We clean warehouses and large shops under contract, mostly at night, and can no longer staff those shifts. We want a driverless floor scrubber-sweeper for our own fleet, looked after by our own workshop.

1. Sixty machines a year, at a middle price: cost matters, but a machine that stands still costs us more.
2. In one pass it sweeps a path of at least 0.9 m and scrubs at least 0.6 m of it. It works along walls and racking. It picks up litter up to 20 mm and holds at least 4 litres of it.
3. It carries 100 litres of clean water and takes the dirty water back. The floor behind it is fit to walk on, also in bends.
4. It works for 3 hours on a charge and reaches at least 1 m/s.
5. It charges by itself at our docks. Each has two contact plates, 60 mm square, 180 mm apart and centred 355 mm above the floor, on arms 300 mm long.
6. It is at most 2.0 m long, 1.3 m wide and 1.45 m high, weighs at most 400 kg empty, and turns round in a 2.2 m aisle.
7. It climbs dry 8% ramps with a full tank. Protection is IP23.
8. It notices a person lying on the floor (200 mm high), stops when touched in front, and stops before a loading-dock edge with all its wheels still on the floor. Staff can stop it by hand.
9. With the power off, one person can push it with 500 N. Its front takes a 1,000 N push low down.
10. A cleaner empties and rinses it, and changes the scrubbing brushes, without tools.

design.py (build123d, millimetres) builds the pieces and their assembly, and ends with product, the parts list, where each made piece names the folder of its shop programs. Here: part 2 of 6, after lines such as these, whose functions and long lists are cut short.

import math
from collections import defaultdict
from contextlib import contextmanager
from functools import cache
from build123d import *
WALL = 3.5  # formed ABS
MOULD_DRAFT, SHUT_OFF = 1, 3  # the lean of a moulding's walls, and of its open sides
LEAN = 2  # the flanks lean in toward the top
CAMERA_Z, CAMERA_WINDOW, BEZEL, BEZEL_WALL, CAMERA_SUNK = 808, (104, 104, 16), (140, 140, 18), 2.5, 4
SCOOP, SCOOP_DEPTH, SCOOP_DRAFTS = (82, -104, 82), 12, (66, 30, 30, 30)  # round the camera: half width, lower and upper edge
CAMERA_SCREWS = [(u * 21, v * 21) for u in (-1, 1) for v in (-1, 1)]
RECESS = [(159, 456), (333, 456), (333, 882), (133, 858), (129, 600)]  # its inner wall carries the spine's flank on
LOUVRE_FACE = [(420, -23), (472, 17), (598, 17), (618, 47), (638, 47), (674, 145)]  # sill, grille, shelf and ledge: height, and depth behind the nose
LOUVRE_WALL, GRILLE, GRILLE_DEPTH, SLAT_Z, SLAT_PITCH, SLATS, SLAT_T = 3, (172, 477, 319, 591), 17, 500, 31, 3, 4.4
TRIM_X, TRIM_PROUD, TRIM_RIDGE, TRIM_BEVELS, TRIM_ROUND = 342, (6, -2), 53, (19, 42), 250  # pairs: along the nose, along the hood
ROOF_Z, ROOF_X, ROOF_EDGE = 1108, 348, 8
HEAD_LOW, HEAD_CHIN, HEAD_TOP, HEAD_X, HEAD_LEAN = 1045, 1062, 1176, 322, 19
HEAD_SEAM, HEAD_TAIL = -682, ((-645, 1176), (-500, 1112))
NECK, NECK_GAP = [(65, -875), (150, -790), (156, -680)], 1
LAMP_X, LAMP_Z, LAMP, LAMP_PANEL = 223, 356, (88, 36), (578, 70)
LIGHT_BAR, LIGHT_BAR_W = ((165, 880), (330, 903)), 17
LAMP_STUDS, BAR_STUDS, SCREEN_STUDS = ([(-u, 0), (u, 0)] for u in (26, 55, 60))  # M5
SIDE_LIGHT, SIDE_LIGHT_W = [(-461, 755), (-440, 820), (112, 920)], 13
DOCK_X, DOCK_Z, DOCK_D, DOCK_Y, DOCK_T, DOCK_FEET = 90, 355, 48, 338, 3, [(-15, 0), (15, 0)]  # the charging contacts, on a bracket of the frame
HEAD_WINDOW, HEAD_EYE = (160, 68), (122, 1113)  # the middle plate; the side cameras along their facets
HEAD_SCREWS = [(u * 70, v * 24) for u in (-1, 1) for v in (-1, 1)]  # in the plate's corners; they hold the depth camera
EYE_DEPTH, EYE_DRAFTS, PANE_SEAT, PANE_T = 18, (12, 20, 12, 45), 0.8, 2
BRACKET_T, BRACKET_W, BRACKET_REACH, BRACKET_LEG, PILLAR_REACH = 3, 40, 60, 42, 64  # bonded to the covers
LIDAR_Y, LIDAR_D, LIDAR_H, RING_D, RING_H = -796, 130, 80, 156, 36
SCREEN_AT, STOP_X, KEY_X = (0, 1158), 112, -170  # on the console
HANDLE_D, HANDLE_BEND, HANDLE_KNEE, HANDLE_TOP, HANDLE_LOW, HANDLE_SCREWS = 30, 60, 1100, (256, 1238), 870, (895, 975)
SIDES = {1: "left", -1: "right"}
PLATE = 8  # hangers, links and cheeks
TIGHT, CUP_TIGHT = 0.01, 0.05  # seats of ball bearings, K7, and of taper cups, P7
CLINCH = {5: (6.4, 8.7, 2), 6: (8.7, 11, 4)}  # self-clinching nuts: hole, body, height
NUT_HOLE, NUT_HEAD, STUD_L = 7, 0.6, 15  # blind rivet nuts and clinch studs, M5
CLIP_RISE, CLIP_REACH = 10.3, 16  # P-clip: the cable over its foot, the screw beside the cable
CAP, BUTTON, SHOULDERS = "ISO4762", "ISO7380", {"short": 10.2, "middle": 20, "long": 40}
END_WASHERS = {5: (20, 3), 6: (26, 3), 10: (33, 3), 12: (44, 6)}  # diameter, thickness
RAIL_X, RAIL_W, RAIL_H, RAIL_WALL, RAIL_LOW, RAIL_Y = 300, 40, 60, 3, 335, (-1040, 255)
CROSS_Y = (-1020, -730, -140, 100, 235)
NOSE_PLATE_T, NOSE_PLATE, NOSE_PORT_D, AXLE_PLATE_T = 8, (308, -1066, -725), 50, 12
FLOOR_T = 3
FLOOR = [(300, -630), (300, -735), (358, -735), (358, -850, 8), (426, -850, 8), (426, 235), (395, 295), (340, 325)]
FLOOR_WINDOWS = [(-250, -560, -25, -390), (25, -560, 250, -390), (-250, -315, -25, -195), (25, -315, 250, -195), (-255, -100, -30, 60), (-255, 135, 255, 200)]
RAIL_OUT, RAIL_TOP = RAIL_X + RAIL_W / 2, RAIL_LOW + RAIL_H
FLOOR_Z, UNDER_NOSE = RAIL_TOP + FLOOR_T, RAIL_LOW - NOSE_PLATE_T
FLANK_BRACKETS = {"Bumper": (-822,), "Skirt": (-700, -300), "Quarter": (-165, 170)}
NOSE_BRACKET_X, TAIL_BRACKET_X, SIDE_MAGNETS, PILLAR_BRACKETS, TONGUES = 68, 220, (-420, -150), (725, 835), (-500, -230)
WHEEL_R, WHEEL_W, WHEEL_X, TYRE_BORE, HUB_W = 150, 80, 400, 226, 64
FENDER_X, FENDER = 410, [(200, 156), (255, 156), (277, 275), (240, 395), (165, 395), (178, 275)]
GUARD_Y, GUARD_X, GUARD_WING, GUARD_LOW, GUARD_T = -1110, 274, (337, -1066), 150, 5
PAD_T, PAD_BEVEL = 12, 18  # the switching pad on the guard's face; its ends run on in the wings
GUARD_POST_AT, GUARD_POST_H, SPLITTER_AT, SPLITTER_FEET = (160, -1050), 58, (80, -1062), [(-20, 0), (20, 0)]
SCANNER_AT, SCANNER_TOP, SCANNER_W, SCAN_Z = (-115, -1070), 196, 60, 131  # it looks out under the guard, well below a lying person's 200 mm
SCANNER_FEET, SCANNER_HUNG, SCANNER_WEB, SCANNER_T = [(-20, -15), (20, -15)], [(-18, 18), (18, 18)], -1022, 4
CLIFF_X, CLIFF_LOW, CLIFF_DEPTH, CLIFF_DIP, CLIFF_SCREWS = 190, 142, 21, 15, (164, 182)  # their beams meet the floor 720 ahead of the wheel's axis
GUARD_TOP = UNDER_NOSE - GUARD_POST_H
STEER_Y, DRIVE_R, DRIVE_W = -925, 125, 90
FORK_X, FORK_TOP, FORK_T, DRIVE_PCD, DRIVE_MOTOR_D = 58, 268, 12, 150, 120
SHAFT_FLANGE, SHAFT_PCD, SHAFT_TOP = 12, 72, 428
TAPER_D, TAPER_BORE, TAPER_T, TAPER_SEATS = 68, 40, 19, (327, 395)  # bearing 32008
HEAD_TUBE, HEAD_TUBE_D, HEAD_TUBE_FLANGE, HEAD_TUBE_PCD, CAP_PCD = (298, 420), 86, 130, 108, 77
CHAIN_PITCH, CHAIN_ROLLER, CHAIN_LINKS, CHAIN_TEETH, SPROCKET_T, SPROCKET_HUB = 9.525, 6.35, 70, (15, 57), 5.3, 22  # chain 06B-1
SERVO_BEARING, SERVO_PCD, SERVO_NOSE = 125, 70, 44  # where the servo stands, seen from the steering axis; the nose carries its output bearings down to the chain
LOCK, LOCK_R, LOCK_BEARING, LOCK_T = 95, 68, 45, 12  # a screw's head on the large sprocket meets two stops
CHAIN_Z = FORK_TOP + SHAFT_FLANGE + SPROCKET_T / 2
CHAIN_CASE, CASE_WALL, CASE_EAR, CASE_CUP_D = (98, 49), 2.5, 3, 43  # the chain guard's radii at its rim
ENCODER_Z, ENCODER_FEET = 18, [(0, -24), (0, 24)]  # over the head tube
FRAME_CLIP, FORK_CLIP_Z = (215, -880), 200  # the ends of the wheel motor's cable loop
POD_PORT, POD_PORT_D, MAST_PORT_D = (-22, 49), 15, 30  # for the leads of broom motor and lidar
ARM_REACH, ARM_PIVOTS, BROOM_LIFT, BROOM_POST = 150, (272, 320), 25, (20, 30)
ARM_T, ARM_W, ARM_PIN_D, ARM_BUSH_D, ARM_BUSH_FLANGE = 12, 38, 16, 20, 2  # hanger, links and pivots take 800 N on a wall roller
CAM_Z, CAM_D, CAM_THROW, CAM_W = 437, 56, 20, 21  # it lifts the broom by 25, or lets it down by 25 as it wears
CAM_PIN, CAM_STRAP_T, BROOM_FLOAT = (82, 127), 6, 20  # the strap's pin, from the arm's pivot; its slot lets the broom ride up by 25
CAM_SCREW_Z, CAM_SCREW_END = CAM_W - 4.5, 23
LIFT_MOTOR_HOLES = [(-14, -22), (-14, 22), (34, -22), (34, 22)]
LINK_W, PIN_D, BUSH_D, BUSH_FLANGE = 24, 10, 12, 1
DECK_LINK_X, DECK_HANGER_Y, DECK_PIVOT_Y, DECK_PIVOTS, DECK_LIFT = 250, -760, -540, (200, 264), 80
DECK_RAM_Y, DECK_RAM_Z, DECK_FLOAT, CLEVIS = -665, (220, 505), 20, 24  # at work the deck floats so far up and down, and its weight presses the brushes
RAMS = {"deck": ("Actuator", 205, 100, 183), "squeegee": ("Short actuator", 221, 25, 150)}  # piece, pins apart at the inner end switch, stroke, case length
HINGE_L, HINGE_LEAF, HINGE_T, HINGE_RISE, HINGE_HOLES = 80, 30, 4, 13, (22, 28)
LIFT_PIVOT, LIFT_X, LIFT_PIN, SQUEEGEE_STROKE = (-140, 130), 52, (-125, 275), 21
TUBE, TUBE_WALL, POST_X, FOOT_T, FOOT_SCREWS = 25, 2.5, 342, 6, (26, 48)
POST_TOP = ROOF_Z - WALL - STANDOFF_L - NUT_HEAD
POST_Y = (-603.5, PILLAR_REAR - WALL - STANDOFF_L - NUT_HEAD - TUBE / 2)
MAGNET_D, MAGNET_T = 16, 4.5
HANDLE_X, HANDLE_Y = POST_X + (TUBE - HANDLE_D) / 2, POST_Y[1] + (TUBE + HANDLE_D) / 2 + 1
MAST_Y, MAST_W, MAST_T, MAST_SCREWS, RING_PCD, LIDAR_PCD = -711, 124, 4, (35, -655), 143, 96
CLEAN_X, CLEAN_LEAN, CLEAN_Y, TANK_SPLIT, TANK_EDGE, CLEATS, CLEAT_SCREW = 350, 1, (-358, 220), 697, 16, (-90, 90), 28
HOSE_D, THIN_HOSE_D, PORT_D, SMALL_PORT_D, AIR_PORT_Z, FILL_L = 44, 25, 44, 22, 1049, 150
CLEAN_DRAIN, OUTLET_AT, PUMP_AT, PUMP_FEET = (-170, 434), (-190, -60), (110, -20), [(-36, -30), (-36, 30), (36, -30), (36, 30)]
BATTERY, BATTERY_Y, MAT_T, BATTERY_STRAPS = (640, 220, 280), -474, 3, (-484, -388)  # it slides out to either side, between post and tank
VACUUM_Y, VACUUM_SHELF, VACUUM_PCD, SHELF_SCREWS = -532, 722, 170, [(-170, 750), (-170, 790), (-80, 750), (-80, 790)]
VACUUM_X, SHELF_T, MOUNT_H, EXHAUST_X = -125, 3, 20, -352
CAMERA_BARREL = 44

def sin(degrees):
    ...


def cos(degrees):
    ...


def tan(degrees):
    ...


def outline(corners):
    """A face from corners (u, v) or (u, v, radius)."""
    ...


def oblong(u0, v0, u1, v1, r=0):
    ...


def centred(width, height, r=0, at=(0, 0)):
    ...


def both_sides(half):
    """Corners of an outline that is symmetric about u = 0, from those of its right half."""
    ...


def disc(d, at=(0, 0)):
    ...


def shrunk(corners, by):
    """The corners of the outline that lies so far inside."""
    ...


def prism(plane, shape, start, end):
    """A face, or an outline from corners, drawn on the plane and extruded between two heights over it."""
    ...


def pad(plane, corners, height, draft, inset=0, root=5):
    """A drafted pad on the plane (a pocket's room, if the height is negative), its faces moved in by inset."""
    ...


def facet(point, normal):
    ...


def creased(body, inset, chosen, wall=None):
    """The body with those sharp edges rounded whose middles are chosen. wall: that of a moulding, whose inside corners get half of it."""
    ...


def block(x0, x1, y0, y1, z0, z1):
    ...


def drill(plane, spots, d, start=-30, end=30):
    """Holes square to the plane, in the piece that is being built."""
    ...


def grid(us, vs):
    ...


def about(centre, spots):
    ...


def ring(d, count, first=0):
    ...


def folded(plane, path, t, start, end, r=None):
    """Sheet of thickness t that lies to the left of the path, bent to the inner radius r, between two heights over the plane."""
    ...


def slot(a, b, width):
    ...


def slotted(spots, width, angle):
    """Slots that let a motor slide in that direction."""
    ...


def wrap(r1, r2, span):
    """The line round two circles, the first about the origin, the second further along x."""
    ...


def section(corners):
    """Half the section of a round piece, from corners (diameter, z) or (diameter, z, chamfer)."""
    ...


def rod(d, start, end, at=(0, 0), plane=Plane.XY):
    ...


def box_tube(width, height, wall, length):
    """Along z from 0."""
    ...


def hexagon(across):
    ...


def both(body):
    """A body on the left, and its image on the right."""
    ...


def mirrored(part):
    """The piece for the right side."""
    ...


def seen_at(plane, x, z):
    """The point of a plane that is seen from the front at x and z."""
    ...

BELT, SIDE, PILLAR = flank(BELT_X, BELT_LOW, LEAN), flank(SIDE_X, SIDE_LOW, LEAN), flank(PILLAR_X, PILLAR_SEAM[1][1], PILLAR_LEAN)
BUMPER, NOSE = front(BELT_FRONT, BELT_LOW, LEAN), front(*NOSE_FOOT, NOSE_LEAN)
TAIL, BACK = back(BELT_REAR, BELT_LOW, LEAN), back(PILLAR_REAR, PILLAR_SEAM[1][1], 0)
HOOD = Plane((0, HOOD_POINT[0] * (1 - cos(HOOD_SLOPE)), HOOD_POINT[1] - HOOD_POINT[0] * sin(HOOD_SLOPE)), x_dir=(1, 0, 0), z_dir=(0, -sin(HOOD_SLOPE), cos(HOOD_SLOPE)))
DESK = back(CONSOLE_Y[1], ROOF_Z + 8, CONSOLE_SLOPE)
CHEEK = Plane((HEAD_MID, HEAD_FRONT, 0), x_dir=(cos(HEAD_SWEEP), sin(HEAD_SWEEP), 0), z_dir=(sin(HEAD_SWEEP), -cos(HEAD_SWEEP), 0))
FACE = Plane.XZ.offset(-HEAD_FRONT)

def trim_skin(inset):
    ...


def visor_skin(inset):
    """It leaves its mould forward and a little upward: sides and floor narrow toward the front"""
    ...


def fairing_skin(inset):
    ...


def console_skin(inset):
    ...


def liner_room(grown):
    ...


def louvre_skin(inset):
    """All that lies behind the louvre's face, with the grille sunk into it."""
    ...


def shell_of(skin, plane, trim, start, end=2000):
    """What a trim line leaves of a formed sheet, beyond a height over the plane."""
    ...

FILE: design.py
def make_head_fairing():
    with BuildPart() as fairing:
        add(shell_of(fairing_skin, HOOD, oblong(-400, HEAD_SEAM + 1, 400, 0), 0))
    return fairing.part


def make_console():
    with BuildPart() as console:
        add(shell_of(console_skin, Plane.XY, oblong(-400, 0, 400, 400), ROOF_Z))
        drill(DESK, grid((STOP_X, -STOP_X, -KEY_X), SCREEN_AT[1:]), 22.5, -8, 5)  # 22 mm panel holes
        drill(DESK, [SCREEN_AT], 16, -8, 5)
        drill(DESK, about(SCREEN_AT, SCREEN_STUDS), 5.5, -8, 5)
    return console.part


# ---------------------------------------------------------------- head, lamps and fittings of the covers
def cheek_pane():
    low, high = HEAD_CHIN + 11, HEAD_TOP - 14
    return [(8, low, 3), (220, low, 5), (187, high, 12), (8, high, 3)]


def cheek_pocket():
    return centred(110, 64, 8, (HEAD_EYE[0] - 10, HEAD_EYE[1]))


def visor_room():
    """What the trim of the visor's open sides leaves: it stands over the hood, before the fairing."""
    return prism(HOOD, oblong(-400, -1100, 400, HEAD_SEAM), NECK_GAP, 400)


@cache
def visor_moulding():
    """The front of the head and its neck, in one piece."""
    plate_, z = centred(*HEAD_WINDOW, 10, (0, HEAD_EYE[1])), HEAD_EYE[1]
    with BuildPart() as shell:
        add(visor_skin(0) & visor_room())
        add(visor_skin(WALL), mode=Mode.SUBTRACT)
        add(pad(FACE, plate_, -PANE_SEAT, 10) - pad(FACE.offset(-PANE_SEAT), shrunk(plate_, 4), 8, 10), mode=Mode.SUBTRACT)  # groove round the middle plate
        add(pad(FACE, centred(91, 39, 19, (0, z)), -WALL - 1, 4, root=1), mode=Mode.SUBTRACT)  # window of the depth camera
        add(both(pad(CHEEK, shrunk(cheek_pane(), -0.9), -PANE_SEAT, 32, root=1)), mode=Mode.SUBTRACT)  # seats of the panes
    return shell.part


def make_visor():
    z = HEAD_EYE[1]
    with BuildPart() as shell:
        add(visor_moulding())
        add(both(rod(CAMERA_BARREL + 1, -EYE_DEPTH - 6, 1 - EYE_DEPTH, HEAD_EYE, CHEEK)), mode=Mode.SUBTRACT)
        add([hole for spot in about(HEAD_EYE, CAMERA_SCREWS) for hole in both(rod(3.4, -EYE_DEPTH - 6, 1 - EYE_DEPTH, spot, CHEEK))], mode=Mode.SUBTRACT)
        drill(FACE, about((0, z), HEAD_SCREWS), 3.4, -8, 1)
        drill(Plane.XY, about((0, LIDAR_Y), ring(RING_PCD, 4, 45)), 4.5, HEAD_TOP - 8, HEAD_TOP + 1)
        drill(Plane.XY, [(0, LIDAR_Y)], MAST_PORT_D, HEAD_TOP - 8, HEAD_TOP + 1)
    return shell.part


def make_head_pane():
    with BuildPart() as pane:
        extrude(outline(cheek_pane()) - outline(cheek_pocket()), PANE_T)
    return pane.part


def bezel_skin(inset):
    """The flange and the hood round the lens, with its funnel; z = 0 is the spine's face."""
    foot, top = Plane.XY.offset(BEZEL_WALL - SCOOP_DEPTH), 10
    with BuildPart() as skin:
        add(prism(foot, centred(180, 180), -10, -inset))
        add(pad(foot, shrunk(centred(*BEZEL), 4.5), top - foot.origin.Z, 25, inset))
        add(pad(Plane.XY.offset(top), centred(104, 104, 20), BEZEL_WALL - CAMERA_SUNK - top, 48, -inset, 0), mode=Mode.SUBTRACT)
    return creased(skin.solid(), inset, lambda p: max(abs(p.X), abs(p.Y)) < BEZEL[0] / 2, BEZEL_WALL)


def make_camera_bezel():
    with BuildPart() as bezel:
        add(bezel_skin(0) & prism(Plane.XY, centred(*BEZEL), -SCOOP_DEPTH, 20))
        add(bezel_skin(BEZEL_WALL), mode=Mode.SUBTRACT)
        drill(Plane.XY, [(0, 0)], CAMERA_BARREL + 1)
        drill(Plane.XY, CAMERA_SCREWS, 3.4)
    return bezel.part


@cache
def make_louvre_left():
    """A sloping sill, a framed grille and a shelf, moulded straight forward."""
    (x0, z0, x1, z1), face = GRILLE, LOUVRE_FACE[1][1]
    levels, skin = [SLAT_Z + k * SLAT_PITCH for k in range(SLATS)], louvre_skin(0)
    y = lambda z, depth: seen_at(NOSE.offset(-depth), 0, z).Y
    with BuildPart() as louvre:
        add(skin & liner_room(0))
        add(louvre_skin(LOUVRE_WALL), mode=Mode.SUBTRACT)
        add(pad(Plane.XZ.offset(-y(z1, face + GRILLE_DEPTH + 5)), oblong(x0 + 9, z0 + 4, x1 - 9, z1 - 5, 3), 42, MOULD_DRAFT, root=0), mode=Mode.SUBTRACT)  # way for the air
        add(prism(facet(seen_at(NOSE, 0, RECESS[0][1]), (0, -sin(MOULD_DRAFT), cos(MOULD_DRAFT))), disc(900), -50, 0), mode=Mode.SUBTRACT)  # water drains under the sill
        for z in levels:
            tip, root = y(z, face + 1), y(z, face + GRILLE_DEPTH + 2)
            add(prism(Plane.YZ, [(tip, z - SLAT_T / 2 + 0.3, 1), (root, z - SLAT_T / 2), (root, z + SLAT_T / 2), (tip, z + SLAT_T / 2 - 0.3, 1)], x0 - LOUVRE_WALL, x1 + LOUVRE_WALL) - skin)  # slat
    return louvre.part


def make_louvre_right():
    return mirrored(make_louvre_left())


def make_lamp_panel():
    with BuildPart() as panel:
        extrude(outline(centred(*LAMP_PANEL, LAMP_PANEL[1] / 2)), 2)
        add([prism(Plane.XY, centred(LAMP[0] + 1, LAMP[1] + 1, LAMP[1] / 2 + 0.5, (s * LAMP_X, 0)), 0, 2) for s in SIDES], mode=Mode.SUBTRACT)
    return panel.part


def make_head_lamp():
    with BuildPart() as lamp:
        extrude(outline(centred(*LAMP, LAMP[1] / 2)), 5)
        add(prism(Plane.XY, centred(LAMP[0] - 16, LAMP[1] - 16, LAMP[1] / 2 - 8), 3, 5), mode=Mode.SUBTRACT)
        add([rod(5, -STUD_L, 0, spot) for spot in LAMP_STUDS])
    return lamp.part


def make_light_bar():
    with BuildPart() as bar:
        extrude(outline(centred(math.dist(*LIGHT_BAR) + 8, LIGHT_BAR_W, 4)), 6)
        chamfer(bar.edges().group_by(Axis.Z)[-1], 1.5)
        add([rod(5, -STUD_L, 0, spot) for spot in BAR_STUDS])
    return bar.part


def make_side_light():
    """A flexible LED strip in a soft sleeve."""
    (a, b, c), half = SIDE_LIGHT, SIDE_LIGHT_W / 2
    with BuildPart() as light:
        add(folded(Plane.XY, [(a[0] + half, a[1]), (b[0] + half, b[1] - half), (c[0], c[1] - half)], SIDE_LIGHT_W, 0, 5, 22))
    return light.part


def make_camera():
    """The face that is screwed on is z = 0; the lens looks along +z."""
    with BuildPart() as camera:
        add(prism(Plane.XY, centred(52, 52, 5), -22, 0))
        revolve(section([(0, 0), (CAMERA_BARREL, 0), (CAMERA_BARREL, 16, 1.5), (36, 16), (30, 11), (24, 11), (20, 14), (10, 16), (0, 16.5)]))
        drill(Plane.XY, CAMERA_SCREWS, 3, -8, 0)
    return camera.part


def make_depth_camera():
    with BuildPart() as camera:
        add([prism(Plane.XY, centred(104, 46, 6), -22, 0), prism(Plane.XY, centred(150, 58, 5), -4, 0)])
        drill(Plane.XY, HEAD_SCREWS, 3, -4, 0)
        add(prism(Plane.XY, slot((-26, 0), (26, 0), 37), 0, 1))
        drill(Plane.XY, [(-30, 0), (30, 0)], 17, -2, 1)
        add(prism(Plane.XY, centred(26, 26, 6), 1, 3.5))
    return camera.part


def make_lidar_ring():
    with BuildPart() as base:
        revolve(section([(124, 0, 0.5), (RING_D, 0, 0.5), (RING_D, RING_H, 2), (30, RING_H), (30, RING_H - 6), (124, RING_H - 6)]))
        drill(Plane.XY, ring(RING_PCD, 4, 45), 4.5, 0, RING_H)
        drill(Plane.XY, ring(LIDAR_PCD, 4, 45), 4.5, 0, RING_H)
    return base.part


def make_lidar():
    with BuildPart() as lidar:
        revolve(section([(0, 0), (LIDAR_D, 0), (LIDAR_D, 5), (LIDAR_D - 20, 5), (LIDAR_D - 20, 58), (LIDAR_D + 4, 58), (LIDAR_D + 4, LIDAR_H, 4), (0, LIDAR_H)]))
        add([prism(Plane.XY.rotated((0, 0, a)), oblong(LIDAR_D / 2 - 3.8, -6, LIDAR_D / 2 - 0.5, 6), 5, 58) for a in range(-15, 345, 90)])  # struts
        drill(Plane.XY, ring(LIDAR_PCD, 4, 45), 4, 0, 10)
    return lidar.part


def make_lidar_window():
    with BuildPart() as window:
        extrude(Plane.XY.offset(5) * (disc(LIDAR_D - 8) - disc(LIDAR_D - 20)), 53)
    return window.part


def make_touch_screen():
    with BuildPart() as screen:
        extrude(outline(centred(160, 62, 5)), 7)
        add(prism(Plane.XY, centred(146, 48, 1), 6, 7), mode=Mode.SUBTRACT)
        add([rod(5, -STUD_L, 0, spot) for spot in SCREEN_STUDS])
    return screen.part


def make_stop_button():
    with BuildPart() as button:
        revolve(section([(0, -16), (22, -16), (22, 0), (29, 0), (29, 8), (22, 8), (22, 14), (40, 16), (40, 27, 4), (0, 29)]))
    return button.part


def make_key_switch():
    with BuildPart() as switch:
        revolve(section([(0, -16), (22, -16), (22, 0), (30, 0), (30, 9, 1.5), (0, 9)]))
        add([block(-1, 1, -4, 4, 9, 23), prism(Plane.YZ, centred(24, 20, 7, (0, 32)), -1, 1)])  # the key
    return switch.part


def make_contact_block():
    with BuildPart() as contacts:
        add([block(-15, 15, -17, 17, -20, -12), block(-10, 10, -20, 20, -45, -20)])
        drill(Plane.XY, [(0, 0)], 22, -16, 0)
    return contacts.part


def make_panel_nut():
    with BuildPart() as nut:
        extrude(outline(ring(31, 8)) - disc(22), 6)
    return nut.part


def make_dock_contact():  # an insulating body with a sprung copper pad, which meets a broad plate of the dock
    with BuildPart() as contact:
        revolve(section([(0, -12), (12, -12), (12, 0), (DOCK_D, 0), (DOCK_D, 24, 1.5), (38, 24), (38, 30, 2), (0, 30)]))
        drill(Plane.XY, DOCK_FEET, 5, 0, 10)
    return contact.part


def make_dock_bracket():  # welded under the floor plate, up to the last cross member
    face, half = Plane.XZ.offset(-DOCK_Y), DOCK_X + 35
    with BuildPart() as angle:
        add(folded(Plane.YZ, [(DOCK_Y, DOCK_Z - 26), (DOCK_Y, RAIL_TOP), (CROSS_Y[-1] + RAIL_W / 2 + 2, RAIL_TOP)], DOCK_T, -half, half))
        for spot in grid((DOCK_X, -DOCK_X), [DOCK_Z]):
            drill(face, [spot], 16, 0, DOCK_T)
            drill(face, about(spot, DOCK_FEET), 5.5, 0, DOCK_T)
    return angle.part


def make_rear_sensor():
    with BuildPart() as sensor:
        revolve(section([(0, -40), (18, -40), (18, -16), (22, -16), (22, 0), (29, 0), (29, 4, 1), (0, 4)]))
    return sensor.part


def make_hose_clip(hose):  # its mouth is nine tenths of the cap, and flares as a lead-in
    rise, r = hose / 2 + 11, hose / 2 + 3
    mouth, lip = 0.9 * r, rise + r * math.sqrt(1 - 0.9 ** 2)
    with BuildPart() as clip:
        add([prism(Plane.XY, centred(hose + 6, 30, 4), 0, 3), block(-7, 7, -15, 15, 0, 10), rod(2 * r + 5, -15, 15, (0, rise), Plane.XZ)])
        add(rod(2 * r, -15, 15, (0, rise), Plane.XZ), mode=Mode.SUBTRACT)
        add(block(-hose, hose, -20, 20, lip, 3 * rise), mode=Mode.SUBTRACT)
        add([prism(Plane.XZ, [(s * mouth, lip), (s * (mouth + 2.6), lip), (s * (mouth + 6.6), lip + 8), (s * (mouth + 4), lip + 8)], -15, 15) for s in SIDES])
    return clip.part


def make_hose_cap(hose):
    with BuildPart() as cap:
        revolve(section([(hose, -30), (hose + 6, -30), (hose + 6, 15), (hose + 12, 15), (hose + 12, 40, 3), (0, 40), (0, 34), (hose, 34)]))
    return cap.part


def bracket(lean, reach):
    """An angle that is bonded to a cover: its slotted leg lies on z = 0, and the cover's inner face passes through the origin."""
    with BuildPart() as angle:
        add(folded(Plane.XZ, [(BRACKET_LEG * tan(lean), -BRACKET_LEG), (-BRACKET_T * tan(lean), BRACKET_T), (-reach - 15, BRACKET_T)], BRACKET_T, -BRACKET_W / 2, BRACKET_W / 2))
        add(prism(Plane.XY, slot((-reach - 6, 0), (-reach + 6, 0), 5.5), -1, 5), mode=Mode.SUBTRACT)
    return angle.part


def make_cover_bracket():
    return bracket(LEAN, BRACKET_REACH)


def make_pillar_bracket():
    return bracket(0, PILLAR_REACH)


def make_magnet_block():
    """Bonded to a side cover: its finger lies on the top rail, whose upper outer corner is the origin, and its magnet pulls on the rail's side.
    The finger's notch takes a screw's head, which keeps the cover from sliding along."""
    reach = lambda z: SIDE.offset(-WALL).intersect(Axis((0, 0, POST_TOP + z), (1, 0, 0))).X - POST_X - TUBE / 2
    with BuildPart() as holder:
        add(prism(Plane.XZ, [(-21, 5), (-21, 2), (-18, 0), (0.5, 0), (0.5, -TUBE - 2), (reach(-TUBE - 2), -TUBE - 2), (reach(5), 5)], -20, 20))
        add(prism(Plane.XZ, oblong(MAGNET_T + 4, 2 - TUBE, reach(0) - 4, 0, 4), -20, 20), mode=Mode.SUBTRACT)
        drill(Plane.YZ, [(0, -TUBE / 2)], MAGNET_D + 0.3, 0, MAGNET_T)
        add(prism(Plane.XY, [(-22, -9), (-15, -4.5), (-6, -4.5, 3), (-6, 4.5, 3), (-15, 4.5), (-22, 9)], -1, 6), mode=Mode.SUBTRACT)
    return holder.part


def make_pot_magnet():
    with BuildPart() as magnet:
        add(rod(MAGNET_D, 0, MAGNET_T))
    return magnet.part


def make_tongue():  # hooks a cover behind the one below
    with BuildPart() as tongue:
        extrude(outline([(-20, 22), (-20, -12), (-12, -22), (12, -22), (20, -12), (20, 22)]), BRACKET_T)
    return tongue.part


def trim_crease():
    """Where the inner faces of corner trim and side cover would meet; u is rearward, v outward."""
    bevel, side = trim_skin(0)[1].offset(-WALL), SIDE.offset(-WALL)
    line = side.intersect(bevel)
    up = line.direction * math.copysign(1, line.direction.Z)
    return [Plane(Plane.XY.offset(z).intersect(line), x_dir=SIDE.z_dir.cross(up) * -1, z_dir=up * -1) for z in (580, 840)]


def make_trim_joiner():
    with BuildPart() as joiner:
        add(folded(Plane.XY, [(62, 0), (0, 0), (-50 * cos(TRIM_BEVELS[0]), -50 * sin(TRIM_BEVELS[0]))], BRACKET_T, -40, 40))
    return joiner.part


def handle_path():
    """Corners of the handle's centre line, as (x, z)."""
    return both_sides([(HANDLE_X, HANDLE_LOW), (HANDLE_X, HANDLE_KNEE, HANDLE_BEND), (*HANDLE_TOP, HANDLE_BEND)])


def make_handle():
    plane = Plane.XZ.offset(-HANDLE_Y)
    loop = plane * outline(handle_path()).outer_wire()
    path = Wire([e for e in loop.edges() if e.center().Z > HANDLE_LOW + 1])
    with BuildPart() as handle:
        sweep(Plane.XY.offset(HANDLE_LOW) * (disc(HANDLE_D, (HANDLE_X, HANDLE_Y)) - disc(HANDLE_D - 4, (HANDLE_X, HANDLE_Y))), path)
        drill(Plane.YZ, grid([HANDLE_Y], HANDLE_SCREWS), 6.6, -POST_X - HANDLE_D, POST_X + HANDLE_D)
    return handle.part


def make_handle_core():  # keeps the screws from crushing the tube
    with BuildPart() as core:
        add(rod(25.4, HANDLE_SCREWS[0] - 20, HANDLE_SCREWS[1] + 20))
        drill(Plane.YZ, grid([0], HANDLE_SCREWS), 6.6)
    return core.part


# ---------------------------------------------------------------- welded frame
# Here and below, sheet that is too long for the tumbler has its cut edges broken 0.3 by hand; that isn't drawn
def plate(corners, t, holes=()):
    """A laser-cut plate on z = 0; holes: (diameter, places). A hole at a thread's size is tapped."""
    with BuildPart() as part:
        extrude(outline(corners) if isinstance(corners, list) else corners, t, dir=(0, 0, 1))
        for d, spots in holes:
            drill(Plane.XY, spots, d, 0, t)
    return part.part


def make_frame_rail():
    with BuildPart() as rail:
        add(box_tube(RAIL_W, RAIL_H, RAIL_WALL, RAIL_Y[1] - RAIL_Y[0]))
    return rail.part


def cross_member(d, spots):
    length = 2 * RAIL_X - RAIL_W
    with BuildPart() as member:
        add(box_tube(RAIL_W, RAIL_H, RAIL_WALL, length))
        drill(Plane.XZ, [(0, length / 2 + x) for x in spots], d, *((-RAIL_H, 0) if d == NUT_HOLE else (0, RAIL_H)))
    return member.part


def make_cross_member():
    return cross_member(6.5, [180])  # vent


def make_front_member():
    return cross_member(NUT_HOLE, [NOSE_BRACKET_X, -NOSE_BRACKET_X])


def centre_distance(pitch, teeth, length, radii):
    """Of two wheels under a chain or belt that is so many pitches long."""
    low, high = 50, 400
    for _ in range(40):
        c = (low + high) / 2
        a = math.asin((radii[0] - radii[1]) / c)
        low, high = (c, high) if 2 * c * math.cos(a) / pitch + teeth[0] * (0.5 + a / math.pi) + teeth[1] * (0.5 - a / math.pi) < length else (low, c)
    return c


CHAIN_RADII = [CHAIN_PITCH / 2 / sin(180 / n) for n in CHAIN_TEETH]
CHAIN_SPAN = centre_distance(CHAIN_PITCH, CHAIN_TEETH, CHAIN_LINKS, CHAIN_RADII)
SERVO_AT = (CHAIN_SPAN * cos(SERVO_BEARING), STEER_Y + CHAIN_SPAN * sin(SERVO_BEARING))
NOSE_CABLES = [(150, -830), (-200, -880)]
CHAIN_LINE = Pos(0, STEER_Y) * Rot(0, 0, SERVO_BEARING - 90)  # y points to the servo
CASE_SCREWS = [((CHAIN_CASE[0] + 8) * cos(10), -(CHAIN_CASE[0] + 8) * sin(10)), ((CHAIN_CASE[1] + 8) * cos(40), CHAIN_SPAN + (CHAIN_CASE[1] + 8) * sin(40))]


def make_nose_plate():
    x, y0, y1 = NOSE_PLATE
    axis = (0, STEER_Y)
    slots = slotted([SERVO_AT], 50.5, SERVO_BEARING) + slotted(about(SERVO_AT, ring(SERVO_PCD, 4, SERVO_BEARING + 45)), 6.6, SERVO_BEARING)
    ears = [tuple((CHAIN_LINE * Pos(s * u, v)).position)[:2] for s in SIDES for u, v in CASE_SCREWS]
    return plate(outline(oblong(-x, y0, x, y1, 10)).cut(*slots), NOSE_PLATE_T, [
        (HEAD_TUBE_D + 0.5, [axis]), (8, about(axis, ring(HEAD_TUBE_PCD, 4))), (9, [(s * GUARD_POST_AT[0], GUARD_POST_AT[1]) for s in SIDES]),
        (5.5, about(SCANNER_AT, SCANNER_HUNG)), (5, ears + about(FRAME_CLIP, [(CLIP_REACH, 0)])), (NOSE_PORT_D, NOSE_CABLES)])


def bracket_screw(plane, along, z):
    """The screw of a cover bracket that lies at the height z, and the bracket's place."""
    out = Vector(plane.z_dir.X, plane.z_dir.Y).normalized()
    root = plane.offset(-WALL).intersect(Axis((0, along, z) if out.X else (along, 0, z), out))
    return root - out * BRACKET_REACH + Vector(0, 0, BRACKET_T), Plane(root, x_dir=out, z_dir=(0, 0, 1))


def foot_screws(s, y):
    return [(s * (POST_X + u), y) for u in FOOT_SCREWS]


def floor_nuts():
    """By thread: those of the covers' brackets, and those of posts, tank cleats and battery straps."""
    brackets = [bracket_screw(BELT, y, FLOOR_Z)[0] for ys in FLANK_BRACKETS.values() for y in ys] + [bracket_screw(TAIL, TAIL_BRACKET_X, FLOOR_Z)[0]]
    return {5: [(s * p.X, p.Y) for p in brackets for s in SIDES],
            6: [p for s in SIDES for y in POST_Y for p in foot_screws(s, y)] + [(s * x, y) for s in SIDES for x, y in grid([CLEAN_X + CLEAT_SCREW], CLEATS) + grid([BATTERY[0] / 2 + 20], BATTERY_STRAPS)]}


def make_floor_plate():
    face = outline(both_sides(FLOOR)).cut(*[outline(oblong(*w, 15)) for w in FLOOR_WINDOWS])
    return plate(face, FLOOR_T, [(5, about(PUMP_AT, PUMP_FEET)), (HOSE_D + 6, [(EXHAUST_X, VACUUM_Y)]), *[(CLINCH[d][0], spots) for d, spots in floor_nuts().items()]])

def make_axle_plate():
    corners = [(-85, RAIL_TOP - 8), (-85, RAIL_LOW), (-42, WHEEL_R - 45, 25), (42, WHEEL_R - 45, 25), (85, RAIL_LOW), (85, RAIL_TOP - 8)]
    window = both_sides([(20, WHEEL_R + 70, 15), (46, RAIL_TOP - 30, 15)])
    return plate(outline(corners) - outline(window), AXLE_PLATE_T, [(30.3, [(0, WHEEL_R)])])


def make_broom_hanger():
    corners = [(-22, ARM_PIVOTS[0] - 20, 10), (26, ARM_PIVOTS[0] - 20, 10), (48, ARM_PIVOTS[1]), (48, CAM_Z + 36, 8), (-28, CAM_Z + 36, 8), (-28, RAIL_LOW)]
    return plate(corners, ARM_T, [(12, [(0, z) for z in ARM_PIVOTS]), (14, [(0, CAM_Z)]), (4, about((0, CAM_Z), LIFT_MOTOR_HOLES))])


def make_deck_hanger():
    low = DECK_PIVOTS[0] + DECK_LIFT / 2
    return plate([(-60, UNDER_NOSE), (-18, low - 18, 12), (18, low - 18, 12), (18, UNDER_NOSE)], PLATE, [(8, [(0, z + DECK_LIFT / 2) for z in DECK_PIVOTS])])


def make_actuator_cheek():
    y, z = DECK_RAM_Y, DECK_RAM_Z[1]
    corners = [(CROSS_Y[1] - 14, RAIL_TOP), (CROSS_Y[1] + 14, RAIL_TOP), (y - 30, z - 18, 8), (y + 17, z - 18, 12), (y + 17, z + 20, 12), (CROSS_Y[1] - 14, z + 20, 25)]
    return plate(corners, PLATE, [(PIN_D + 0.2, [(y, z)])])


def make_lift_hanger():
    z = LIFT_PIVOT[1]
    return plate([(-14, RAIL_LOW), (-24, RAIL_LOW - 30), (-18, z - 18, 12), (18, z - 18, 12), (24, RAIL_LOW - 30), (14, RAIL_LOW)], PLATE, [(8, [(0, z)])])


def make_hanger_gusset():
    low = LIFT_PIVOT[1] + 45
    return plate([(0, RAIL_LOW), (0, low), (10, low), (80, RAIL_LOW - 10), (80, RAIL_LOW)], PLATE)


def make_anchor_lug():
    z = LIFT_PIN[1]
    return plate([(-14, RAIL_LOW), (-17, z - 17, 12), (17, z - 17, 12), (14, RAIL_LOW)], PLATE, [(PIN_D + 0.2, [(0, z)])])


def make_fender():
    return plate(FENDER, 3)


def make_guard():
    x, y = GUARD_WING
    shoulder = GUARD_TOP - 2 * GUARD_T - 1
    with BuildPart() as guard:
        add(folded(Plane.XY, [(-x, y), (-GUARD_X, GUARD_Y), (GUARD_X, GUARD_Y), (x, y)], GUARD_T, GUARD_LOW, shoulder))
        for s in SIDES:  # the wings rise clear of the brooms
            wing = Plane((s * GUARD_X, GUARD_Y, 0), x_dir=(s * (x - GUARD_X), y - GUARD_Y, 0), z_dir=(s * (y - GUARD_Y), GUARD_X - x, 0))
            add(prism(wing, [(20, s * GUARD_LOW), (86, s * GUARD_LOW), (86, s * (shoulder - 28))], -10, 10), mode=Mode.SUBTRACT)
        add(folded(Plane.YZ, [(GUARD_POST_AT[1] + 18, GUARD_TOP), (GUARD_Y, GUARD_TOP), (GUARD_Y, shoulder - 10)], GUARD_T, 14 - GUARD_X, GUARD_X - 14))
        drill(Plane.XY, [(s * GUARD_POST_AT[0], GUARD_POST_AT[1]) for s in SIDES], 9, GUARD_TOP - GUARD_T, GUARD_TOP)
        drill(Plane.XY, about(SPLITTER_AT, SPLITTER_FEET), 4, GUARD_TOP - GUARD_T, GUARD_TOP)
        drill(Plane.XZ.offset(-GUARD_Y), grid((CLIFF_X, -CLIFF_X), CLIFF_SCREWS), 4, -GUARD_T, 0)
    return guard.part


def make_bumper_pad():
    """Pressure-sensitive, with two channels; it is bonded to the guard's face."""
    foot, top = GUARD_X - 3.5, GUARD_TOP - 2 * GUARD_T
    with BuildPart() as cushion:
        add(prism(Plane.XY, both_sides([(foot, GUARD_Y), (foot - PAD_BEVEL, GUARD_Y - PAD_T, 12)]), GUARD_LOW, top))
        add(prism(Plane.YZ, [(GUARD_Y - PAD_T, top - 8), (GUARD_Y - 2, top), (GUARD_Y - PAD_T, top)], -foot, foot), mode=Mode.SUBTRACT)  # bevel along the top
    return cushion.part


def make_sensor_splitter():
    """Joins the leads of pad, strip and cliff sensors into one cable."""
    with BuildPart() as box:
        add([prism(Plane.XY, centred(50, 24, 3), 0, 3), prism(Plane.XY, centred(30, 24, 3), 3, 10)])
        drill(Plane.XY, SPLITTER_FEET, 4.5)
    return box.part


def make_cliff_sensor():
    """It lies on the guard's inner face, y = 0; its eye is in the bevel at its foot."""
    with BuildPart() as sensor:
        add(prism(Plane.YZ, [(0, GUARD_LOW), ((GUARD_LOW - CLIFF_LOW) * tan(CLIFF_DIP), CLIFF_LOW), (CLIFF_DEPTH, CLIFF_LOW), (CLIFF_DEPTH, CLIFF_SCREWS[1] + 8), (0, CLIFF_SCREWS[1] + 8)], -12, 12))
        drill(Plane.XZ, grid([0], CLIFF_SCREWS), 4.5)
    return sensor.part


def make_guard_post():
    with BuildPart() as post:
        revolve(section([(0, 0), (28, 0, 0.5), (28, 4), (22, 7), (22, GUARD_POST_H, 0.5), (0, GUARD_POST_H)]))
        for low in (0, GUARD_POST_H - 20):
            drill(Plane.XY, [(0, 0)], 8, low, low + 20)
    return post.part


def make_safety_scanner():
    """Hangs from z = 0, its window under the guard."""
    with BuildPart() as scanner:
        add(prism(Plane.XY, centred(SCANNER_W, SCANNER_W, 6), -50, 0))
        add(rod(52, SCAN_Z - SCANNER_TOP - 13, -50))
        drill(Plane.XY, SCANNER_FEET, 5, -8, 0)
    return scanner.part


def make_scanner_bracket():  # on the frame, so that a knock on the guard doesn't reach the scanner
    x, y = SCANNER_AT
    with BuildPart() as hanger:
        add(folded(Plane.YZ, [(y - 28, SCANNER_TOP), (SCANNER_WEB, SCANNER_TOP), (SCANNER_WEB, UNDER_NOSE), (y + 8, UNDER_NOSE)], SCANNER_T, x - SCANNER_W / 2, x + SCANNER_W / 2))
        drill(Plane.XY, about(SCANNER_AT, SCANNER_FEET), 5.5, SCANNER_TOP, SCANNER_TOP + SCANNER_T)
        drill(Plane.XY, about(SCANNER_AT, SCANNER_HUNG), 5, UNDER_NOSE - SCANNER_T, UNDER_NOSE)
    return hanger.part


# ---------------------------------------------------------------- standard parts
BEARINGS = {"6205": (25, 52, 15, 33.6), "6202": (15, 35, 11, 21.4)}
HEADS = {CAP: {3: 5.5, 4: 7, 5: 8.5, 6: 10, 8: 13, 10: 16, 12: 18}, BUTTON: {3: 5.7, 4: 7.6, 5: 9.5, 6: 10.5, 8: 14}}


def make_screw(standard, d, length):
    head = HEADS[standard][d]
    top = [(head, d, 0.1 * d), (0, d)] if standard == CAP else [(head, 0.1 * d), (0.8 * head, 0.38 * d), (0.45 * head, 0.55 * d), (0, 0.55 * d)]
    with BuildPart() as screw:
        revolve(section([(0, -length), (d, -length, 0.1 * d), (d, 0), (head, 0), *top]))
        add(prism(Plane.XY, hexagon(d * (0.8 if standard == CAP else 0.6)), top[-1][1] * 0.4, d), mode=Mode.SUBTRACT)
    return screw.part


def make_tapping_screw():
    with BuildPart() as screw:
        revolve(section([(0, -13), (1, -13), (4.8, -9.2), (4.8, 0), (9.1, 0), (9.1, 2.3), (6.1, 4), (0, 4)]))
        add([block(-2.5, 2.5, -0.5, 0.5, 2, 4), block(-0.5, 0.5, -2.5, 2.5, 2, 4)], mode=Mode.SUBTRACT)
    return screw.part


def make_shoulder_screw(length):
    """ISO 7379, 10 mm shoulder, M8; the shoulder's end is z = 0."""
    with BuildPart() as screw:
        revolve(section([(0, -13), (8, -13, 0.8), (8, 0), (9.95, 0), (9.95, length), (16, length), (16, length + 7, 0.8), (0, length + 7)]))
        add(prism(Plane.XY, hexagon(5), length + 3, length + 7), mode=Mode.SUBTRACT)
    return screw.part


def make_arm_pivot(length):
    """ISO 7379, 16 mm shoulder, M12; the shoulder's end is z = 0."""
    with BuildPart() as screw:
        revolve(section([(0, -18), (12, -18, 1.2), (12, 0), (ARM_PIN_D - 0.05, 0), (ARM_PIN_D - 0.05, length), (24, length), (24, length + 11, 1.2), (0, length + 11)]))
        add(prism(Plane.XY, hexagon(8), length + 5, length + 11), mode=Mode.SUBTRACT)
    return screw.part


def make_nut(d, across, height, collar=0):
    with BuildPart() as nut:
        extrude(outline(hexagon(across)), height)
        if collar:
            add(rod(0.94 * across, height, height + collar))  # nylon insert
        drill(Plane.XY, [(0, 0)], d)
    return nut.part


def make_clinch_nut(d):
    hole, body, height = CLINCH[d]
    with BuildPart() as nut:
        revolve(section([(d, -0.9), (hole, -0.9), (hole, 0), (body, 0), (body, height), (d, height)]))
    return nut.part


def make_clinch_stud():
    with BuildPart() as stud:
        revolve(section([(0, 0), (5, 0), (5, STUD_L, 0.6), (0, STUD_L)]))
    return stud.part


def make_rivet_nut(head, t, length):
    """M5, as long as it is once set; the sheet's face is z = 0."""
    with BuildPart() as nut:  # the collar that folds up behind the sheet isn't drawn
        revolve(section([(5, -length), (NUT_HOLE, -length, 0.4), (NUT_HOLE, 0), (head, 0), (head, t), (5.6, t), (5.6, 5.5 - length), (5, 5.5 - length)]))
    return nut.part


def make_cable_clip():
    """The cable runs along y over the origin."""
    with BuildPart() as clip:
        add([rod(2 * CLIP_RISE, -6, 6, (0, CLIP_RISE), Plane.XZ), block(0, CLIP_REACH + 6, -6, 6, 0, 1.8)])
        drill(Plane.XZ, [(0, CLIP_RISE)], 16.2)
        drill(Plane.XY, [(CLIP_REACH, 0)], 5.3)
    return clip.part


def make_sleeve(bore, d, length):
    """A washer, spacer or plain ring."""
    with BuildPart() as sleeve:
        extrude(disc(d) - disc(bore), length)
    return sleeve.part


def make_end_washer(d):
    return make_sleeve(round(d * 1.06, 1), *END_WASHERS[d])


def make_bearing(size, outer):
    bore, d, width, track = BEARINGS[size]
    split = track + 0.1 * outer
    balls = [(split, 0), (split, width / 4), (split + 4, width / 2), (split, width * 3 / 4), (split, width)]  # the ball row, in the outer ring's groove
    with BuildPart() as race:
        revolve(section([*balls, *[(d if outer else bore, z) for z in (width, 0)]]))
    return race.part


def make_bush(bore, d, length, flange, t):
    with BuildPart() as bush:
        revolve(section([(bore + 0.04, 0), (flange, 0), (flange, t), (d + 0.06, t), (d + 0.06, length), (bore + 0.04, length)]))
    return bush.part


def make_standoff(d, across, length, stud):
    """Male end down from z = 0, tapped at the top."""
    with BuildPart() as standoff:
        extrude(outline(hexagon(across)), length)
        add(rod(d, -stud, 0))
        drill(Plane.XY, [(0, 0)], d, length - 2.6 * d, length)
    return standoff.part


def make_shaft_key():
    with BuildPart() as key:
        extrude(slot((-7.5, 0), (7.5, 0), 5), 5)
    return key.part


def make_hinge_leaf(moving):
    """A constant-torque hinge with a stop at 90 degrees; its pin lies along y, over the origin."""
    way, pin = (1 if moving else -1), Plane.XZ
    with BuildPart() as leaf:
        add(prism(Plane.XY, oblong(way * 13.5, -HINGE_L / 2, way * HINGE_LEAF, HINGE_L / 2, 2), 0, HINGE_T))
        for a, b in [(-9.8, 9.8)] if moving else [(-22, -10), (10, 22)]:
            add([rod(24, a, b, (0, HINGE_RISE), pin), prism(pin, [(0, 2), (way * 16, 0), (way * 16, HINGE_T), (way * 8, HINGE_RISE)], a, b)])
        if moving:
            add(block(-HINGE_RISE, 0, -9.8, 9.8, HINGE_RISE, 2 * HINGE_RISE))  # stop lug
            drill(pin, [(0, HINGE_RISE)], 8.1)
        else:
            add(block(-20, 0, -10, 10, 0, HINGE_T), mode=Mode.SUBTRACT)
            add(rod(8, -10, 10, (0, HINGE_RISE), pin))
        drill(Plane.XY, [(way * HINGE_HOLES[0], s * HINGE_HOLES[1]) for s in SIDES], 5.5, 0, HINGE_T)
    return leaf.part


def make_actuator_case(name):
    """Linear actuator: the rear pin lies along y at the origin, the rod leaves along +z, the motor lies at +y."""
    length = RAMS[name][3]
    with BuildPart() as case:
        add(prism(Plane.XY, slot((0, 0), (0, 38), 44), 22, 52))
        add(prism(Plane.XZ, [(-11, -11, 10), (11, -11, 10), (11, 23), (-11, 23)], 0.3 - CLEVIS / 2, CLEVIS / 2 - 0.3))
        add([rod(33, 52, length), rod(36, length - 14, length), rod(34, 52, 115, (0, 38))])
        drill(Plane.XY, [(0, 0)], 20.2, 40, length)
        drill(Plane.XZ, [(0, 0)], PIN_D + 0.05)
    return case.part


def make_actuator_rod(name):
    """Its eye is the origin."""
    with BuildPart() as ram:
        add([rod(20, 42 - RAMS[name][1], -9), rod(24, 0.3 - CLEVIS / 2, CLEVIS / 2 - 0.3, plane=Plane.XZ), rod(20, -12, 0)])
        drill(Plane.XZ, [(0, 0)], PIN_D + 0.05)
    return ram.part


# ---------------------------------------------------------------- rear wheels; z runs outward from the wheel's middle
AXLE_ROOT, AXLE_PILOT = RAIL_OUT + AXLE_PLATE_T - WHEEL_X, AXLE_PLATE_T - 1
AXLE_SEAT = 24.98  # two 6205 slide on it: g6 with its zinc


def make_stub_axle():
    seat, end = -HUB_W / 2, HUB_W / 2 - 0.5
    with BuildPart() as axle:
        revolve(section([(0, AXLE_ROOT - AXLE_PILOT), (30, AXLE_ROOT - AXLE_PILOT, 0.5), (30, AXLE_ROOT), (58, AXLE_ROOT, 0.5), (58, AXLE_ROOT + 10, 1), (32, AXLE_ROOT + 16), (32, seat), (AXLE_SEAT, seat), (AXLE_SEAT, end, 0.8), (0, end)]))
        drill(Plane.XY, [(0, 0)], 12, AXLE_ROOT - AXLE_PILOT, AXLE_ROOT + 15)
        drill(Plane.XY, [(0, 0)], 10, end - 24, end)
    return axle.part


def make_wheel_spacer():
    return make_sleeve(26, 32, HUB_W - 2 * BEARINGS["6205"][2])


def make_rear_tyre():
    half = WHEEL_W / 2
    with BuildPart() as tyre:
        revolve(Plane.XZ * outline([(TYRE_BORE / 2, -half, 3), (WHEEL_R, -half, 12), (WHEEL_R, half, 12), (TYRE_BORE / 2, half, 3)]))
    return tyre.part


def make_rear_wheel():
    hub, d, width = HUB_W / 2, BEARINGS["6205"][1] - TIGHT, BEARINGS["6205"][2]
    with BuildPart() as wheel:
        revolve(section([(d, hub), (72, hub, 1), (72, 22), (192, 26), (198, 20), (206, 20), (212, 36), (TYRE_BORE, 36), (TYRE_BORE, -36), (214, -36), (206, 12), (84, 12), (72, -hub), (d, -hub), (d, width - hub), (45, width - hub), (45, hub - width), (d, hub - width)]))
    return wheel.part


def make_hub_cap():
    with BuildPart() as cap:
        revolve(section([(73, 23), (82, 23), (81, 39, 2), (58, 41), (54, 50, 2), (0, 51), (0, 47), (47, 47), (51, 37.5), (71.2, 35.5), (71.6, 24.4)]))  # it is soft, and is stretched over the hub
    return cap.part


# ---------------------------------------------------------------- steering and traction; the origin is on the floor under the steering axis
def make_fork():
    with BuildPart() as fork:
        add(folded(Plane.XZ, [(FORK_X + FORK_T, DRIVE_R - 94), (FORK_X + FORK_T, FORK_TOP), (-52, FORK_TOP)], FORK_T, -100, 100, 15))
        add(prism(Plane.YZ, both_sides([(52, DRIVE_R - 94, 30), (94, DRIVE_R - 48, 30), (94, DRIVE_R + 45, 30), (56, FORK_TOP - 45), (56, FORK_TOP)]), -60, 80), mode=Mode.INTERSECT)
        drill(Plane.YZ, [(0, DRIVE_R)], DRIVE_MOTOR_D + 0.5, 50, 80)
        drill(Plane.YZ, about((0, DRIVE_R), ring(DRIVE_PCD, 6)), 9, 50, 80)
        drill(Plane.YZ, about((0, DRIVE_R), ring(DRIVE_PCD, 6)), 15, FORK_X + PLATE, 80)  # sunk seats: longer screws would meet the turning hub
        drill(Plane.XY, ring(SHAFT_PCD, 4, 45), 8, FORK_TOP - FORK_T, FORK_TOP)
        drill(Plane.XY, [(0, 0)], 30.3, FORK_TOP - FORK_T, FORK_TOP)  # pilot of the shaft
        drill(Plane.YZ, [(CLIP_REACH, FORK_CLIP_Z)], 5, 50, 80)
    return fork.part


def make_steering_shaft():
    flange, seat = FORK_TOP + SHAFT_FLANGE, TAPER_SEATS[0] - TAPER_T
    with BuildPart() as shaft:
        revolve(section([(0, FORK_TOP - 5), (30, FORK_TOP - 5, 0.5), (30, FORK_TOP), (92, FORK_TOP, 0.5), (92, flange, 0.5), (50, flange), (50, seat, 1), (TAPER_BORE, seat), (TAPER_BORE, SHAFT_TOP, 1.2), (0, SHAFT_TOP)]))  # M40 x 1.5 at the top
        drill(Plane.XY, ring(SHAFT_PCD, 4, 45), 9, FORK_TOP, flange)
    return shaft.part


def make_head_tube():
    (low, high), (a, b), seat = HEAD_TUBE, TAPER_SEATS, TAPER_D - CUP_TIGHT
    with BuildPart() as tube:
        revolve(section([(seat, low, 1), (HEAD_TUBE_D, low, 1), (HEAD_TUBE_D, RAIL_LOW), (HEAD_TUBE_FLANGE, RAIL_LOW, 0.5), (HEAD_TUBE_FLANGE, RAIL_LOW + 12, 0.5), (HEAD_TUBE_D, RAIL_LOW + 12), (HEAD_TUBE_D, high, 0.5),
                         (seat, high, 0.8), (seat, b), (61, b), (61, a), (seat, a)]))
        drill(Plane.XY, ring(HEAD_TUBE_PCD, 4), 9, RAIL_LOW, RAIL_LOW + 12)
        drill(Plane.XY, ring(CAP_PCD, 2, 45), 4, high - 12, high)
    return tube.part


def make_taper_cup():
    with BuildPart() as cup:
        revolve(section([(56.4, 0), (TAPER_D, 0, 1), (TAPER_D, 14.5), (63.6, 14.5)]))
    return cup.part


def make_taper_cone():
    with BuildPart() as cone:
        revolve(section([(TAPER_BORE, 0), (48, 0), (48, 2), (57.3, 2), (63.5, 14.5), (62, 16.5), (52, 16.5), (52, TAPER_T), (TAPER_BORE, TAPER_T, 1)]))
    return cone.part


def make_shaft_nut():
    with BuildPart() as nut:
        revolve(section([(TAPER_BORE, 0), (50, 0), (58, 2.5), (58, 9), (TAPER_BORE, 9)]))
        add([prism(Plane.XY.rotated((0, 0, a)), oblong(26.5, -3, 31, 3), 0, 9) for a in range(0, 360, 90)], mode=Mode.SUBTRACT)
    return nut.part


def make_shaft_seal():
    with BuildPart() as seal:
        revolve(section([(50, 0), (TAPER_D, 0), (TAPER_D, 8), (64, 8), (64, 2), (54, 2), (54, 7), (50, 7)]))
    return seal.part


def make_encoder_cap():
    with BuildPart() as cap:
        revolve(section([(62, 0), (HEAD_TUBE_D, 0, 0.5), (HEAD_TUBE_D, 4, 0.5), (68, 4), (68, ENCODER_Z, 1), (20, ENCODER_Z), (20, 12), (62, 12)]))
        drill(Plane.XY, ring(CAP_PCD, 2, 45), 4.5)
        drill(Plane.XY, ENCODER_FEET, 4)
    return cap.part


def make_steering_encoder():
    with BuildPart() as encoder:
        add([rod(36, 0, 18), rod(58, 0, 3), rod(19.6, 12.5 - ENCODER_Z, 0), rod(9, 0, 26, (0, 9), Plane.YZ)])
        drill(Plane.XY, ENCODER_FEET, 4.5)
    return encoder.part


def make_encoder_magnet():
    with BuildPart() as magnet:
        add(rod(8, 0, 3))
    return magnet.part


def sprocket(teeth):
    """Teeth for chain 06B-1 about z = 0; a gap points along +x."""
    r, seat, pitch = CHAIN_PITCH / 2 / sin(180 / teeth), 0.505 * CHAIN_ROLLER, 360 / teeth
    gap = [(r + 2, -4.6), (r - 1.2, -seat - 0.15), (r - seat + 0.5, -1.95), (r - seat, -0.7), (r - seat, 0.7), (r - seat + 0.5, 1.95), (r - 1.2, seat + 0.15), (r + 2, 4.6)]
    gap = [(u - 0.25 * (abs(v) > 1), v * min(1, 0.9 + teeth / 570)) if abs(v) > 4 else (u - 0.25 * (1 < abs(v) < 3), v) for u, v in gap]
    return prism(Plane.XY, [(u * cos(k * pitch) - v * sin(k * pitch), u * sin(k * pitch) + v * cos(k * pitch)) for k in range(teeth) for u, v in gap], -SPROCKET_T / 2, SPROCKET_T / 2)


CHAIN_LEAN = math.degrees(math.asin((CHAIN_RADII[0] - CHAIN_RADII[1]) / CHAIN_SPAN))
CHAIN_RUN = CHAIN_SPAN * cos(CHAIN_LEAN) / CHAIN_PITCH
CHAIN_PHASES = (90 - CHAIN_LEAN, 90 - CHAIN_LEAN + CHAIN_RUN * 360 / CHAIN_TEETH[1])  # where a roller lies on each sprocket


def make_steering_chain():
    """The small sprocket turns about the origin, the large one further along x."""
    (r1, r2), (n1, n2), a = CHAIN_RADII, CHAIN_TEETH, CHAIN_LEAN
    wrap, pins = n2 * (0.5 - a / 180), []
    for k in range(CHAIN_LINKS):
        if k < CHAIN_RUN:
            pins.append(Vector(r1 * sin(a), r1 * cos(a)) + Vector(cos(a), -sin(a)) * k * CHAIN_PITCH)
        elif k < CHAIN_RUN + wrap:
            pins.append(Vector(CHAIN_SPAN, 0) + Vector(0, r2).rotate(Axis.Z, -a - (k - CHAIN_RUN) * 360 / n2))
        elif k < 2 * CHAIN_RUN + wrap:
            pins.append(Vector(CHAIN_SPAN + r2 * sin(a), -r2 * cos(a)) - Vector(cos(a), sin(a)) * (k - CHAIN_RUN - wrap) * CHAIN_PITCH)
        else:
            pins.append(Vector(0, -r1).rotate(Axis.Z, a - (k - 2 * CHAIN_RUN - wrap) * 360 / n1))
    pins = [(p.X, p.Y) for p in pins]
    plates = outline(shrunk(pins, -4.1)) - outline(shrunk(pins, 4.1))
    with BuildPart() as chain:
        add([prism(Plane.XY, plates, 2.9, 5.4), prism(Plane.XY, plates, -5.4, -2.9), *[rod(CHAIN_ROLLER, -6.5, 6.5, p) for p in pins]])
    return chain.part


def chain_case(inset):
    """A pan round the chain, with a cup round the small sprocket's hub and its end screw."""
    low, cup = FORK_TOP + 2.5 + inset, CHAIN_Z - SPROCKET_HUB - 11 - CASE_WALL + inset
    rims = [Plane.XY.offset(z).rotated((0, 0, 90)) * wrap(*[r - inset - (UNDER_NOSE - z) * tan(MOULD_DRAFT) for r in CHAIN_CASE], CHAIN_SPAN) for z in (low, UNDER_NOSE)]
    pan, r = Solid.make_loft(rims, ruled=True), CASE_CUP_D / 2 + CASE_WALL - inset
    case = pan + Solid.make_cone(r, r + 0.5, low + 1 - cup, Plane((0, CHAIN_SPAN, cup)))
    return creased(case.solid(), inset, lambda p: p.Z < low + 1, CASE_WALL)


def beside_chain_guard():
    """The guard is in two halves, and drains between them; this is the side of the other one."""
    return prism(facet((0.3, 0, UNDER_NOSE), (cos(SHUT_OFF), 0, sin(SHUT_OFF))), disc(900), -200, 0)


@cache
def make_chain_guard_left():
    with BuildPart() as guard:
        add([chain_case(0), *[Solid.make_cone(10.9, 11, CASE_EAR, Plane((*spot, UNDER_NOSE - CASE_EAR))) for spot in CASE_SCREWS]])
        add(chain_case(CASE_WALL), mode=Mode.SUBTRACT)
        for d, spots in ((97, [(0, 0)]), (5.5, CASE_SCREWS)):
            drill(Plane.XY, spots, d, FORK_TOP, UNDER_NOSE)
        add(beside_chain_guard(), mode=Mode.SUBTRACT)
    return guard.part


def make_chain_guard_right():
    return mirrored(make_chain_guard_left())


def make_large_sprocket():
    with BuildPart() as wheel:
        add(sprocket(CHAIN_TEETH[1]).rotate(Axis.Z, SERVO_BEARING + 180 + CHAIN_PHASES[1]))
        drill(Plane.XY, [(0, 0)], 50.1)
        drill(Plane.XY, ring(SHAFT_PCD, 4, 45), 9)
        drill(Plane.XY, ring(2 * LOCK_R, 1, LOCK_BEARING), 8)
    return wheel.part


def make_steering_stop():
    near, low = HEADS[CAP][8] / 2, CHAIN_Z + SPROCKET_T / 2 + 1.5
    return plate([(near, UNDER_NOSE), (near, low), (near + 14, low), (near + 30, UNDER_NOSE)], LOCK_T)


def make_small_sprocket():
    with BuildPart() as wheel:
        add([sprocket(CHAIN_TEETH[0]), rod(34, -SPROCKET_HUB, 0)])
        add([rod(20, -25, 5), block(0, 12.8, -3, 3, -25, 5)], mode=Mode.SUBTRACT)
    return wheel.part


def make_steering_servo():
    """Gear head, motor and encoder, standing on z = 0."""
    with BuildPart() as servo:
        add([prism(Plane.XY, centred(66, 66, 6), 0, 16), rod(62, 16, 80), prism(Plane.XY, centred(62, 62, 8), 80, 175), rod(54, 175, 200), rod(50, -SERVO_NOSE, 0), block(-12, 12, 30, 44, 145, 170)])
        drill(Plane.XY, [(0, 0)], 20.1, -SERVO_NOSE, 30)
        drill(Plane.XY, ring(SERVO_PCD, 4, 45), 6, 0, 14)
    return servo.part


def keyed_shaft(d, start, end, key, along, tapped=0):
    """A motor's output shaft along z, with its key at +x."""
    with BuildPart() as shaft:
        add([rod(d, start, end), block(0, d / 2 + key * 0.42, -key / 2, key / 2, *along)])
        if tapped:
            drill(Plane.XY, [(0, 0)], tapped, start, start + 18)
    return shaft.part


def make_steering_servo_shaft():
    end = CHAIN_Z - SPROCKET_HUB - RAIL_LOW
    with BuildPart() as shaft:
        add([keyed_shaft(20, end + 0.3, 29.8, 6, (end + 2, end + 23), 6), rod(26, end + SPROCKET_HUB + SPROCKET_T / 2, -SERVO_NOSE - 0.2)])
    return shaft.part


def make_wheel_drive():
    """Gearbox, flange, motor and brake; z is the wheel's axis."""
    with BuildPart() as drive:
        revolve(section([(0, -30), (150, -30), (150, 46), (170, 46), (170, FORK_X), (DRIVE_MOTOR_D, FORK_X), (DRIVE_MOTOR_D, 148, 3), (96, 148), (96, 168, 4), (0, 168)]))
        add(block(-4, 4, 40, 58, 156, 162))  # hand release of the brake
        drill(Plane.XY, ring(DRIVE_PCD, 6), 8, 43, FORK_X)
    return drive.part


def make_wheel_drive_hub():
    half = DRIVE_W / 2
    with BuildPart() as hub:
        revolve(section([(0, -38), (60, -38), (70, -half), (190, -half), (190, half), (150.2, half), (150.2, -30.2), (0, -30.2)]))
        add([prism(Plane.XY, about(p, hexagon(13)), -half - 5, -half) for p in ring(160, 6)])
    return hub.part


def make_drive_tyre():
    half = DRIVE_W / 2
    with BuildPart() as tyre:
        revolve(Plane.XZ * outline([(95, -half), (DRIVE_R, -half, 10), (DRIVE_R, half, 10), (95, half)]))
    return tyre.part


# ---------------------------------------------------------------- side brooms; the origin is on the floor under a broom's axis
def make_broom_link():
    eyes = [(0, 0), (-ARM_REACH, -BROOM_LIFT / 2)]
    return plate(slot(*eyes, ARM_W), ARM_T, [(ARM_BUSH_D, eyes)])


def make_broom_arm():  # the upper link; the pod's weight lays the slot's rear end on the strap's pin, and an obstacle lifts it off
    y, z = CAM_PIN
    fore = y - BROOM_FLOAT
    finger = outline([(-14, 8), (14, -8), (fore - 4, z - 40, 20), (fore - 4, z - 14, 6), (y + 14, z - 14, 12), (y + 14, z + 14, 12), (fore - 18, z + 14, 14), (fore - 30, z - 40, 30)])
    eyes = [(0, 0), (-ARM_REACH, -BROOM_LIFT / 2)]
    return plate((slot(*eyes, ARM_W) + finger).faces()[0] - slot((fore, z), CAM_PIN, PIN_D + 0.2), ARM_T, [(ARM_BUSH_D, eyes)])


def make_cam_strap():  # it runs on the cam, and only pushes the arm
    eye = Vector(*CAM_PIN) - Vector(0, CAM_Z + CAM_THROW - ARM_PIVOTS[1])
    face = Face(wrap(CAM_D / 2 + 10, 13, eye.length)).rotate(Axis.Z, math.degrees(math.atan2(eye.Y, eye.X)))
    return plate(face, CAM_STRAP_T, [(CAM_D + 0.3, [(0, 0)]), (PIN_D + 0.2, [(eye.X, eye.Y)])])


def make_lift_cam():
    with BuildPart() as cam:
        add(rod(CAM_D, 0, CAM_W, (CAM_THROW, 0)))
        drill(Plane.XY, [(0, 0)], 8)
        drill(Plane.YZ, [(0, CAM_SCREW_Z)], 4, 0, CAM_SCREW_END)  # set screw
        drill(Plane.YZ, [(0, CAM_SCREW_Z)], 5, CAM_SCREW_END, CAM_D)
        add(Solid.make_cone(0, 2.5, 1.5, Plane((CAM_SCREW_END - 1.5, 0, CAM_SCREW_Z), z_dir=(1, 0, 0))), mode=Mode.SUBTRACT)  # the drill's point
    return cam.part
